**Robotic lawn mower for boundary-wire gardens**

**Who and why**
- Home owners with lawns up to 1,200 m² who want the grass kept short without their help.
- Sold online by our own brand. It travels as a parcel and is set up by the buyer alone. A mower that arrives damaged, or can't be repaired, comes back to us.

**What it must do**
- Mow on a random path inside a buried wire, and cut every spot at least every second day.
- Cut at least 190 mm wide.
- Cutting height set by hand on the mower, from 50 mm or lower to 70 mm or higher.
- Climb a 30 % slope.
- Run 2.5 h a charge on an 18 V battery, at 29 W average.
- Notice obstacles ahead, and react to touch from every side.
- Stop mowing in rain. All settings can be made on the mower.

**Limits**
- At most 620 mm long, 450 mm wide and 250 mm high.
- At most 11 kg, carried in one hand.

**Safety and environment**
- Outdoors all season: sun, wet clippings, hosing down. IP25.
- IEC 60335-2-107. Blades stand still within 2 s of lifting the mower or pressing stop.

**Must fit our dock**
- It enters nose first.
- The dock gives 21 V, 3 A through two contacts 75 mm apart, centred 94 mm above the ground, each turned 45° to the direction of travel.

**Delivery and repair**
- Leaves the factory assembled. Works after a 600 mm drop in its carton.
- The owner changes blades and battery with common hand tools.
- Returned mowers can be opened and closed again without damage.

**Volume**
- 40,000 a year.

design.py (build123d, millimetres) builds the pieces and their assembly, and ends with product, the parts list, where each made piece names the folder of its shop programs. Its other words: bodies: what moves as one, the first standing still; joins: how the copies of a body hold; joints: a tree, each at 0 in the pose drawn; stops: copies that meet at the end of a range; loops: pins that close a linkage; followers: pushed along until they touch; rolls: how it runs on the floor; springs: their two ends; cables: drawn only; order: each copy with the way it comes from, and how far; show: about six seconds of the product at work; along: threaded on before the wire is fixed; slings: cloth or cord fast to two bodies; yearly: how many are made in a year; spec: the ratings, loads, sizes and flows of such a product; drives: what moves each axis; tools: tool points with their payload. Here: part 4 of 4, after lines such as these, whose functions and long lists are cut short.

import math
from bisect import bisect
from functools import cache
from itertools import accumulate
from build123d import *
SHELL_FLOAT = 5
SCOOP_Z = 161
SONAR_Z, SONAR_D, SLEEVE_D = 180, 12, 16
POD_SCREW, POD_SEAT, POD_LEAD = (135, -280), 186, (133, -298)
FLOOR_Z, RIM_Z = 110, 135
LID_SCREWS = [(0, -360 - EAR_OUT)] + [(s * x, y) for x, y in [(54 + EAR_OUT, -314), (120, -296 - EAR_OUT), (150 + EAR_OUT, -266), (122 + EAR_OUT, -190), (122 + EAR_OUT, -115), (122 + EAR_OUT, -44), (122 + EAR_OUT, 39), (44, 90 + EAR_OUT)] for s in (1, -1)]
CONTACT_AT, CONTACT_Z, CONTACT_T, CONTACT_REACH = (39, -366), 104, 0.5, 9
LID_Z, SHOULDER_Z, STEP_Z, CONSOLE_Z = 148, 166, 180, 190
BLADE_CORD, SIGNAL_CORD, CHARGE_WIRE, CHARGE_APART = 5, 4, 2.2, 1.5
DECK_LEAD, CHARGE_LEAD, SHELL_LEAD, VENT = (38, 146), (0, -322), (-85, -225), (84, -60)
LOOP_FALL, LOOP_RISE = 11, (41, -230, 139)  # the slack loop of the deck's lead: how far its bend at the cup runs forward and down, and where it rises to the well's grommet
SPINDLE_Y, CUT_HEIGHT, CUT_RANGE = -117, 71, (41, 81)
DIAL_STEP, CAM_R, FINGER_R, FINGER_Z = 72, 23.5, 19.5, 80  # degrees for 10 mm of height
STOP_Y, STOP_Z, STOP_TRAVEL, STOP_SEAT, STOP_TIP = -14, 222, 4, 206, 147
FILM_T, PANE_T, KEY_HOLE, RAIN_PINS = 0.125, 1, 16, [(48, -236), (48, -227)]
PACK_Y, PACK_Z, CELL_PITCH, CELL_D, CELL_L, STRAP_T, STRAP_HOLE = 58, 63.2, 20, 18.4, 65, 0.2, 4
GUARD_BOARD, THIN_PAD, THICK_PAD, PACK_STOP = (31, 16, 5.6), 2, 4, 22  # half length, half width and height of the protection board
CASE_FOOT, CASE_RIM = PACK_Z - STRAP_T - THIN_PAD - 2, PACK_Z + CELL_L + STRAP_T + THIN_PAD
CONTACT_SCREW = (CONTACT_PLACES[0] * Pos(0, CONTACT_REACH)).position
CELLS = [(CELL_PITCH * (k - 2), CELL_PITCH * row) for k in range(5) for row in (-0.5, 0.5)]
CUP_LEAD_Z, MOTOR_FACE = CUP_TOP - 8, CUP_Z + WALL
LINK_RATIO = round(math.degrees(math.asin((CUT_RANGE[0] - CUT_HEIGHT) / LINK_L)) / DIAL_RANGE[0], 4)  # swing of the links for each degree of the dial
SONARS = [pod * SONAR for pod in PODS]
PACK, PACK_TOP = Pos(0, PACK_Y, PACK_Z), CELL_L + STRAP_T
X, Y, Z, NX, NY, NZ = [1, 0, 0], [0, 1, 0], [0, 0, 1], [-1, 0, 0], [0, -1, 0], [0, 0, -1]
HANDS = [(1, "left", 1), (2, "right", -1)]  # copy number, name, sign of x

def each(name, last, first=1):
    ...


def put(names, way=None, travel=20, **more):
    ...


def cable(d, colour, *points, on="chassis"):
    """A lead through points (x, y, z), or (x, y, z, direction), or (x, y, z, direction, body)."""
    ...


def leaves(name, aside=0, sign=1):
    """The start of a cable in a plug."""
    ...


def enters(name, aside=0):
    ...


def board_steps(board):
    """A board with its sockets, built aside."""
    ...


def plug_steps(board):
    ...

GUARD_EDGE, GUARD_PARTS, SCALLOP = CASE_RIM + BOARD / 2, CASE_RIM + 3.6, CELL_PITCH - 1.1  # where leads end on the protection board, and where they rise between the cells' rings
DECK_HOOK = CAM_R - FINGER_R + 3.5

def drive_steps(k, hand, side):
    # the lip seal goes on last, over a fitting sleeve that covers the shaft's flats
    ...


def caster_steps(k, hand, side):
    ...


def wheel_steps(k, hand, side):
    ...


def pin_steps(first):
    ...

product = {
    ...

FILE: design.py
    # Rails. VBAT: the 5S2P pack, 18 V (21 V full), through its 15 A protection board, two 8.5 A pins each way, the 15 A fuse and the main switch; the drives' peaks come to 11.8 A.
    # Main switch: a P-FET that the power key or the dock turns on and the controller holds. Off, it cuts every rail, and the pack gives under 1 uA.
    # +5V: the step-down converter on the main board, 1 A, for the motors' Hall sensors. +3V3: its linear regulator, 0.5 A, for controller, radio and sensors. +12V: a linear regulator for the gate drivers.
    # SHELL_5V: from +5V through a switch that limits at 0.85 A, for lamps and sonar, so that a short in the wet leaves the controller running.
    # Charge: 21 V 3 A from the dock's charger, through the two contacts, a blocking diode, the main switch and the same fuse.
    # Wheel motors: a three-phase bridge each (2 A peak), over an eight-core lead with their Hall sensors, which count the distance.
    # Blade motor: its own bridge (7.5 A peak), over an eight-core lead through the well. All three are driven with sine waves.
    # That lead is held only in the cup's grommet and, tied at a mark on its sheath, in the well's. Between them it hangs in a loop beside the links, slack from the lowest cut to the top of the deck's float.
    # Stop button: a Hall sensor on the main board reads its magnet, 23 mT at rest and 75 mT pressed. Outside 11 to 43 mT, so also with the magnet lost or turned, a latch drops, and only the start key sets it again.
    # With the latch or the controller's RUN line low, gates short the phases of all three motors, whatever else the controller does; the disc stands in 1.2 s.
    # Lift: a Hall sensor beside each caster's dome reads 11 to 16 mT on the ground and -1 mT lifted. It trips at 4 mT, after 11 of the 15 mm of drop; the controller then brakes all three motors.
    # Bump: a three-axis Hall sensor under the shell's magnet. The ratio of the level field to the upright one (7 mT) gives size and direction of the shift, 0.3 at 5 mm, and stays nil when the shell only bounces.
    # Boundary coils, lift and bump sensors: front board, nine-core lead. Keys, display and rain pins: panel board, eight-core lead with a loop for laying the lid aside.
    # Lamps and both transducers: light board, seven-core lead through the lid with a loop for lifting the shell, and a twin lead to each pod; the sockets there are filled with contact grease.
    # The pack's lead hangs in a loop beside it, so that the pack comes out of its hatch and is unplugged there. The thermistor's bead is bonded to a middle cell.
    "cables": [
        *[cable(4, "black", (side * 52, 13, 112.5, [0, 0.7, 0.7]), (side * 66, 28, 122), (side * 97, 26, 129), (side * 111, 9, 137), enters(f"{hand} wheel")) for _, hand, side in HANDS],
        cable(BLADE_CORD, "black", (26, SPINDLE_Y, CUT_HEIGHT + CUP_LEAD_Z, X, "deck"), (33, SPINDLE_Y, CUT_HEIGHT + CUP_LEAD_Z, X, "deck"), (48, SPINDLE_Y - LOOP_FALL, CUT_HEIGHT + CUP_LEAD_Z - LOOP_FALL, [0, -1, -1], "deck"),
              (*LOOP_RISE, [-0.2, -0.7, 0.7]), (DECK_LEAD[0], -246, DECK_LEAD[1], NY), (DECK_LEAD[0], -261, DECK_LEAD[1], NY), (55, -278, 145, X), (73, -258, 141, Y), (104, -170, 128), (112, -60, 137, Y), enters("blade")),
        cable(4, "grey", leaves("sensors"), (-74, -165, 126, Y), enters("front")),
        cable(4, "grey", leaves("keys"), (-27, -68, 175.5, Y), (-8, -46, 168), (25, -42, 162, X), (48, -16, 159, Y), (22, 12, 157, NX), (-18, 12, 155, NX), (-40, -14, 151, NY), enters("panel")),
        cable(SIGNAL_CORD, "black", (*leaves("lamps"), "shell"), (-18, -276, 175, NX), (-60, -276, 170), (-74, -250, 158, Y), (-74, -160, 152, Y), (-90, -140, 152, NX), (-106, -160, 155, NY), (-92, -203, 168),
              (*SHELL_LEAD, LID_Z + 4, NZ), (*SHELL_LEAD, RIM_Z + 3.5, NZ), (-90, -205, 125, Y), (-104, -140, 127), (-109, -65, 138, Y), enters("shell")),
        *[cable(2, "black", leaves(f"{hand} sonar"), (side * 68, -280, 170), (side * 108, -285, 153), (side * 125, -296, 150.5), (side * POD_LEAD[0], POD_LEAD[1], SCOOP_Z - 2, Z),
                (side * 132.5, -295.5, 173), (side * 131.6, -305, SONAR_Z, NY), on="shell") for _, hand, side in HANDS],
        *[cable(CHARGE_WIRE, colour, (side * (CONTACT_SCREW.X - 3), CONTACT_SCREW.Y + 3, CONTACT_Z + 1.6, [-side, 0.5, 0]), (side * 24, -345, 98), (side * 6, -327, 97), (side * CHARGE_APART, CHARGE_LEAD[1], FLOOR_Z - 4, Z), (side * CHARGE_APART, CHARGE_LEAD[1], FLOOR_Z + 9, Z),
                (5 + side * 1.5, -308, 125.5), (58 + side * 1.5, -282, 124), (68 + side * 2, -220, 124, Y), enters("charge", 1.5 * side)) for side, colour in ((1, "red"), (-1, "black"))],
        *[cable(d, colour, leaves("pack", off), (60, PACK_Y + 3 + off, 124, NZ), (63 + off, PACK_Y + 5, 100, NZ), (64 + off, PACK_Y - 5, 89, NY), (65 + off, PACK_Y - 16, 100, Z), (66 + off, PACK_Y - 16, 130, Z), enters("battery", -off))
          for d, colour, off in ((2, "red", 3.8), (2, "red", 1.7), (1.2, "white", 0), (2, "black", -1.7), (2, "black", -3.8))],
        cable(2.2, "red", (-45, PACK_Y - 8, PACK_Z + PACK_TOP, [-0.5, 0.8, 0.3]), (-47.5, PACK_Y + 2, GUARD_EDGE), (-41, PACK_Y + 9, GUARD_PARTS), (3 - GUARD_BOARD[0], PACK_Y + 8, GUARD_PARTS, X)),
        cable(2.2, "black", (35, PACK_Y + 14, PACK_Z - 1, [-0.7, 0.7, 0]), (30, PACK_Y + SCALLOP, PACK_Z + 5, Z), (30, PACK_Y + SCALLOP, 125, Z), (22, PACK_Y + SCALLOP, GUARD_PARTS, NX), (12, PACK_Y + GUARD_BOARD[1] - 3, GUARD_PARTS, NY)),
        *[cable(1, "yellow", (x, PACK_Y - 15, z, NY), *([(x, PACK_Y - SCALLOP, z + 4, Z), (x, PACK_Y - SCALLOP, 125, Z)] if z < 100 else []), (x * 0.8, PACK_Y - SCALLOP, CASE_RIM), (x * 0.6 + 3, PACK_Y - GUARD_BOARD[1], GUARD_EDGE, Y))
          for x, z in ((CELL_PITCH * (k - 1.5), PACK_Z + (PACK_TOP if k % 2 else 0)) for k in range(4))],
        cable(1.2, "white", (-17, PACK_Y + GUARD_BOARD[1], GUARD_EDGE, Y), (-10, PACK_Y + SCALLOP, 124, NZ), (-10, PACK_Y + SCALLOP, 106, NZ), (-11.5, PACK_Y + 14.2, 96, [-0.2, -0.6, -0.8])),
        *[cable(1.2, "blue", (x, y, CONSOLE_Z - 10, NX), (x - 7 - k * 2, y + 7 + k * 2, CONSOLE_Z - 10, Y), (41 - 2 * k, -160, CONSOLE_Z - 9, Y), enters("rain", 1 - 2 * k)) for k, (x, y) in enumerate(RAIN_PINS[::-1])],
    ],
    # Each lead comes with its plugs on: the plug passes the port, and the slit grommet then goes round the lead.
    # The keypad's, the shell's and the pack's leads are plugged in on their loops, with lid, shell or pack lying beside the tub.
    "order": [
        put("Tub-1"), put("Height cam-1", NZ, 90), put("Cam clip-1", NX, 15),
        {"group": "deck", "steps": [
            put("Motor cup-1"), put(["Spindle seal-1", *each("Motor seal", 4)], Z, 70), put(["Blade motor-1", "Blade motor shaft-1"], Z, 85), put("Cup grommet-1", Z), put("Shield-1", NZ, 30), put(each("Motor screw", 4), NZ),
            put("Cup seal-1", Z), put("Cup cap-1", Z), put(each("Cup screw", 4), Z), put(each("Link", 2), NY, 110), *pin_steps(1), put("Link bracket-1", NY, 30), *pin_steps(5)]},
        # the deck goes up behind the cam, and then forward until its finger lies on the ledge
        put("@deck", path=[[0, DECK_HOOK, 0], [0, 0, -140]]), put(each("Bracket screw", 2), NZ), put("Well grommet-1", NY, 10), put("Well tie-1", in_place="tied"),
        *[step for hand in HANDS for step in drive_steps(*hand) + caster_steps(*hand)],
        {"group": "belly", "steps": [put("Belly plate-1"), put(each("Charge contact", 2), Z, 30), put(each("Contact screw", 2), Z)]},
        put("@belly", NZ, 60), put(each("Belly screw", 6), NZ, 50), put("Floor grommet-1", Z, 10), put("Rear frame-1", NZ, 60), put(each("Frame screw", 4), NZ),
        board_steps("Main board"), board_steps("Front board"), put("@Main board", Z, 70), put("@Front board", Z, 70), put(each("Main board screw", 8) + each("Front board screw", 4), Z),
        *plug_steps("Main board"), *plug_steps("Front board"), put(["Rim seal-1", "Tower seal-1"], Z, 30),
        {"group": "lid", "steps": [
            put("Lid-1"), put(["Vent-1", "Display pane-1", *each("Rain pin", 2)], Z), put("Lid grommet-1", NZ), put("Lid tie-1", in_place="tied"), put("Keypad-1", Z), board_steps("Panel board"), put("@Panel board", NZ, 50), put(each("Panel screw", 4), NZ), *plug_steps("Panel board"),
            put("Stop spring-1", Z, 30), {"group": "button", "steps": [put("Stop button-1"), put("Stop magnet-1", NZ)]}, put("@button", Z, 60), put("Stop bezel-1", Z, 50), put(each("Bezel screw", 2), Z)]},
        put("@lid", Z, 80), put(each("Lid screw", len(LID_SCREWS)), Z),
        put("Detent spring-1", Z), put("Detent ball-1", Z), put("Dial-1", Z), put("Dial screw-1", Z, 25), put("Dial cap-1", Z),
        put(each("Post spring", 4), Z), put(each("Shell post", 4), Z, 45), put(each("Post washer", 8), Z, 45), put(each("Post screw", 8), Z, 45),
        *[step for hand in HANDS for step in wheel_steps(*hand)],
        {"group": "battery", "steps": [
            put("Pack case-1"),
            {"group": "cells", "steps": [
                put("Cell holder-1"), put(each("Cell", 10), Z), put("Cell holder-2", Z), *[put([f"Pole ring-{k + 1}" for k, (x, _) in enumerate(CELLS) if x // CELL_PITCH % 2 == over], way, 10) for over, way in enumerate((Z, NZ))],
                put(["Link strap-2", "Link strap-4", "End strap-1"], Z), put(["Link strap-1", "Link strap-3", "End strap-2"], NZ), put("Thin pad-1", NZ), put("Thin pad-2", Z), board_steps("Protection board"), put("@Protection board", Z)]},
            put("@cells", Z, 80), put("Pack lid-1", Z), put("Thick pad-1", Z), *plug_steps("Protection board")]},
        put("@battery", NZ, 95),
        {"group": "hatch", "steps": [put("Battery cover-1"), put("Battery gasket-1", Z)]}, put("@hatch", NZ), put(each("Battery screw", 4), NZ),
        put("Disc hub-1", NZ), put("Centre screw-1", NZ),
        {"group": "disc", "steps": [put("Disc-1"), put(each("Blade insert", 3), NZ), put(each("Blade", 3), NZ), put(each("Blade screw", 3), NZ)]}, put("@disc", NZ, 30), put(each("Disc screw", 3), NZ),
        {"group": "cover", "steps": [
            put("Cover-1"),
            *[step for k, hand, side in HANDS for step in (
                {"group": f"{hand} pod", "steps": [put(f"{hand.title()} pod-1"), put(f"Sonar sleeve-{k}", list(SONARS[k - 1].z_axis.direction)), put(f"Transducer-{k}", list(SONARS[k - 1].z_axis.direction))]},
                put(f"@{hand} pod", Z, 45))],
            put(each("Pod screw", 2), NZ, 30)]},
        {"group": "surround", "steps": [put("Surround-1"), put("Light lens-1", NZ), board_steps("Light board"), put("@Light board", NZ), put(each("Light screw", 2), NZ), *plug_steps("Light board")]},
        {"group": "shell", "steps": [
            put("Skirt-1"), put(["Bump magnet-1", *each("Ball stud", 4)], NZ), put("Magnet ring-1", NZ), put("@cover", Z, 110), put(each("Cover screw", 8), NZ), put("@surround", Z, 50), put(each("Surround screw", 6), NZ),
            put("Tail plate-1", NZ, 30), put(each("Tail screw", 4), NZ)]},
        put("@shell", Z, 190),
    ],
    "show": [
        {"move": {"dial": -2 * DIAL_STEP, "lower link": -2 * DIAL_STEP * LINK_RATIO}, "seconds": 1},
        {"light": True, "move": {"disc": 1440}, "seconds": 0.6},
        {"move": {"roll": 600, "disc": 7200}, "seconds": 2, "steady": True},
        {"move": {"shell": SHELL_FLOAT}, "seconds": 0.2},
        {"move": {"shell": 0, "roll": 300, "disc": 10080, "left caster.turn": 180, "right caster.turn": -180}, "seconds": 1.2},
        {"move": {"stop button": STOP_TRAVEL, "disc": 10440}, "seconds": 0.4},
        {"move": {"stop button": 0, "dial": 0, "lower link": 0}, "seconds": 0.8},
    ],
    "spec": {"size": [381, 559, 229], "grams": 9500, "volts": 18, "watts": 29, "run_hours": 2.5, "ip": 25},
}
